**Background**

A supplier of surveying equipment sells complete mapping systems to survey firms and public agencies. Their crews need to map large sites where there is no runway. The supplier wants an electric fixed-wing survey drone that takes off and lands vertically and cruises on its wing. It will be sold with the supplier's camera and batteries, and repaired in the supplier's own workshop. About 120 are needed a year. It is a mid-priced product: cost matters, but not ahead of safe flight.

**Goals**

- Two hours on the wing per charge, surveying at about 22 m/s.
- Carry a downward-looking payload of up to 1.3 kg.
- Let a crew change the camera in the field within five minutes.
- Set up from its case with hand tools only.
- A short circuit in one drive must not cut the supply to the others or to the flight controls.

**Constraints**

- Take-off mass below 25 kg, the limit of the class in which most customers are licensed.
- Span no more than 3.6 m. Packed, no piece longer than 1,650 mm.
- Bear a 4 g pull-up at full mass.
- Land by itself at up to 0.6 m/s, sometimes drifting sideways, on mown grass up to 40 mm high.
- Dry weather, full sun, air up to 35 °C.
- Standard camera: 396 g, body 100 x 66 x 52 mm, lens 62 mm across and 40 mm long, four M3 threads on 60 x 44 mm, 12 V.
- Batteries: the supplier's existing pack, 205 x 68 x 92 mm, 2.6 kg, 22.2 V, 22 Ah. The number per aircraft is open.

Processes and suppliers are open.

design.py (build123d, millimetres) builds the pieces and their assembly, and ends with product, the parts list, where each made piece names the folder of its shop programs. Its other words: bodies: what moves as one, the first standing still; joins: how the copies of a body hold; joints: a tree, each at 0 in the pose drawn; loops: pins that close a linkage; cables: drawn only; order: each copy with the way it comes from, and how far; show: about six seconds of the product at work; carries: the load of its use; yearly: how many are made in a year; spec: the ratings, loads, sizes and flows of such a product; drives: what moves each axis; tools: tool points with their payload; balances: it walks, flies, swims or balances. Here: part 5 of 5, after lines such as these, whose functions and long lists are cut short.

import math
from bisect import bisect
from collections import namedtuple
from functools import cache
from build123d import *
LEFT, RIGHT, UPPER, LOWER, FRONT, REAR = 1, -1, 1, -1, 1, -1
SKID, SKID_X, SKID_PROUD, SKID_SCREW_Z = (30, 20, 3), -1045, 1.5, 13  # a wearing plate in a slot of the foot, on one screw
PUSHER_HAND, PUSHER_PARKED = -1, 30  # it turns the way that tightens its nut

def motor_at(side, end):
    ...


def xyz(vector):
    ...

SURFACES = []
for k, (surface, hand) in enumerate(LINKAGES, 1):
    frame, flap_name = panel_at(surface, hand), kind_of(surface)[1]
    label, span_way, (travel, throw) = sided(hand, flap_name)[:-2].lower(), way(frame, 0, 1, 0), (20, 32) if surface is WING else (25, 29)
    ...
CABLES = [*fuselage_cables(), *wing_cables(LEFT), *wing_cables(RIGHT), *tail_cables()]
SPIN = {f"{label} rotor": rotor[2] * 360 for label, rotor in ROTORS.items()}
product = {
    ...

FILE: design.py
    # Supply: two 6S packs of 22 Ah in series, 44.4 V (50.4 V full), on 8 AWG leads and QS8-S plugs (110 A, 300 A for seconds) that lie on top of them, under the hatch; 57 A in hover, 110 A in a climb, 217 A with all five motors at peak, 9 A in cruise.
    # Power board: a 60 A fuse, an XT60 and a 12 AWG pair for each motor, so that a short stops only that one; current, sensed at the pads of all eight shunts, and voltage to the autopilot.
    #   Five 75 V converters of 4 A, under two 5 kW clamps that hold 75 V against 70 A, each behind its own fuse: 5 V and a reserve 5 V for the autopilot, 7.4 V for the wing's two servos, 7.4 V for the tail's two, 12 V for the camera.
    # Each lift motor (14 A in hover, 27 A in a climb, 43 A peak): its pair -> two 70 A poles of the root socket and plug -> boom plug -> a 60 A controller in its pod -> three 14 AWG phase wires; the signal lead goes with the pair.
    # Pusher (9 A in cruise, 43 A at full throttle on fresh packs): its pair -> two 70 A poles in the bulkheads -> pusher plug -> an 80 A controller -> three 14 AWG phase wires. All controllers limit at 45 A.
    # Cooling: a lift controller loses 19 W in hover into a heat sink of its own, whose 120 cm2 hang inside the rotor's disc in about 4 m/s (2.2 K/W, 77 C on a 35 C day);
    #   the pusher's loses 8 W in cruise, in 3 l/s from the two scoops (4 K/W).
    # Servos, 7.4 V, 0.2 A each in flight and 1.5 A stalled, 3 A to a converter: board -> supply lead -> socket and plug, which the autopilot's signal joins -> a three-core lead to each.
    # Autopilot, 5 V from either supply: satellite receiver, radio (coax to the antenna), airspeed sensor (two hoses to the probe), rangefinder, camera trigger, arming button; its twelfth socket is USB.
    # Camera: 12 V from the board. The arming button blocks all nine drives; the link on the nose, in the common feed to the motors' fuses, cuts all five motors; pulling either pack's anti-spark plug cuts the whole supply.
    # Grey leads have several cores. Left undrawn are the servos' plugs (behind each cover and at each tail panel's root), the controllers' bullet plugs,
    #   the braided sleeves where leads pass a wall, and the ties that hold them to the longerons' windows
    "cables": CABLES,
    "show": [{"move": {joint: 3 * turn for joint, turn in SPIN.items()}, "seconds": 1.3, "steady": True},
             {"move": {**{joint: 6 * turn for joint, turn in SPIN.items()}, "pusher": PUSHER_HAND * 1080}, "seconds": 1.3, "steady": True},
             *[{"move": {"pusher": PUSHER_HAND * (1800 + 720 * k), **dict(zip(SURFACES, throws))}, "seconds": 0.9, "steady": True}
               for k, throws in enumerate(((28, -28, 27, -27), (-28, 28, -27, 27), (0, 0, 27, 27), (0, 0, 0, 0)))]],
    "carries": [{"on": ["Battery floor-1"], "newtons": 200}],  # the packs at 4 g
    "spec": {"size": [None, 3200, None], "grams": 17400, "volts": 44.4, "watts": 2500, "run_hours": 2,
             "loads": [{"on": "Motor mount-1", "newtons": 85, "way": [0, 0, 1], "at": xyz(motor_at(LEFT, FRONT).position)},  # full thrust on a front arm, which overhangs its posts furthest
                       {"on": "Left leg-1", "newtons": 480, "way": [0, 0, 1], "at": [293, 197, 2]},  # a firm landing, at the foot
                       {"on": "Skid-1", "newtons": 125, "way": [0, 0.45, 0.9], "at": [SKID_X, 0, 0]}]},  # the same, drifting sideways
}
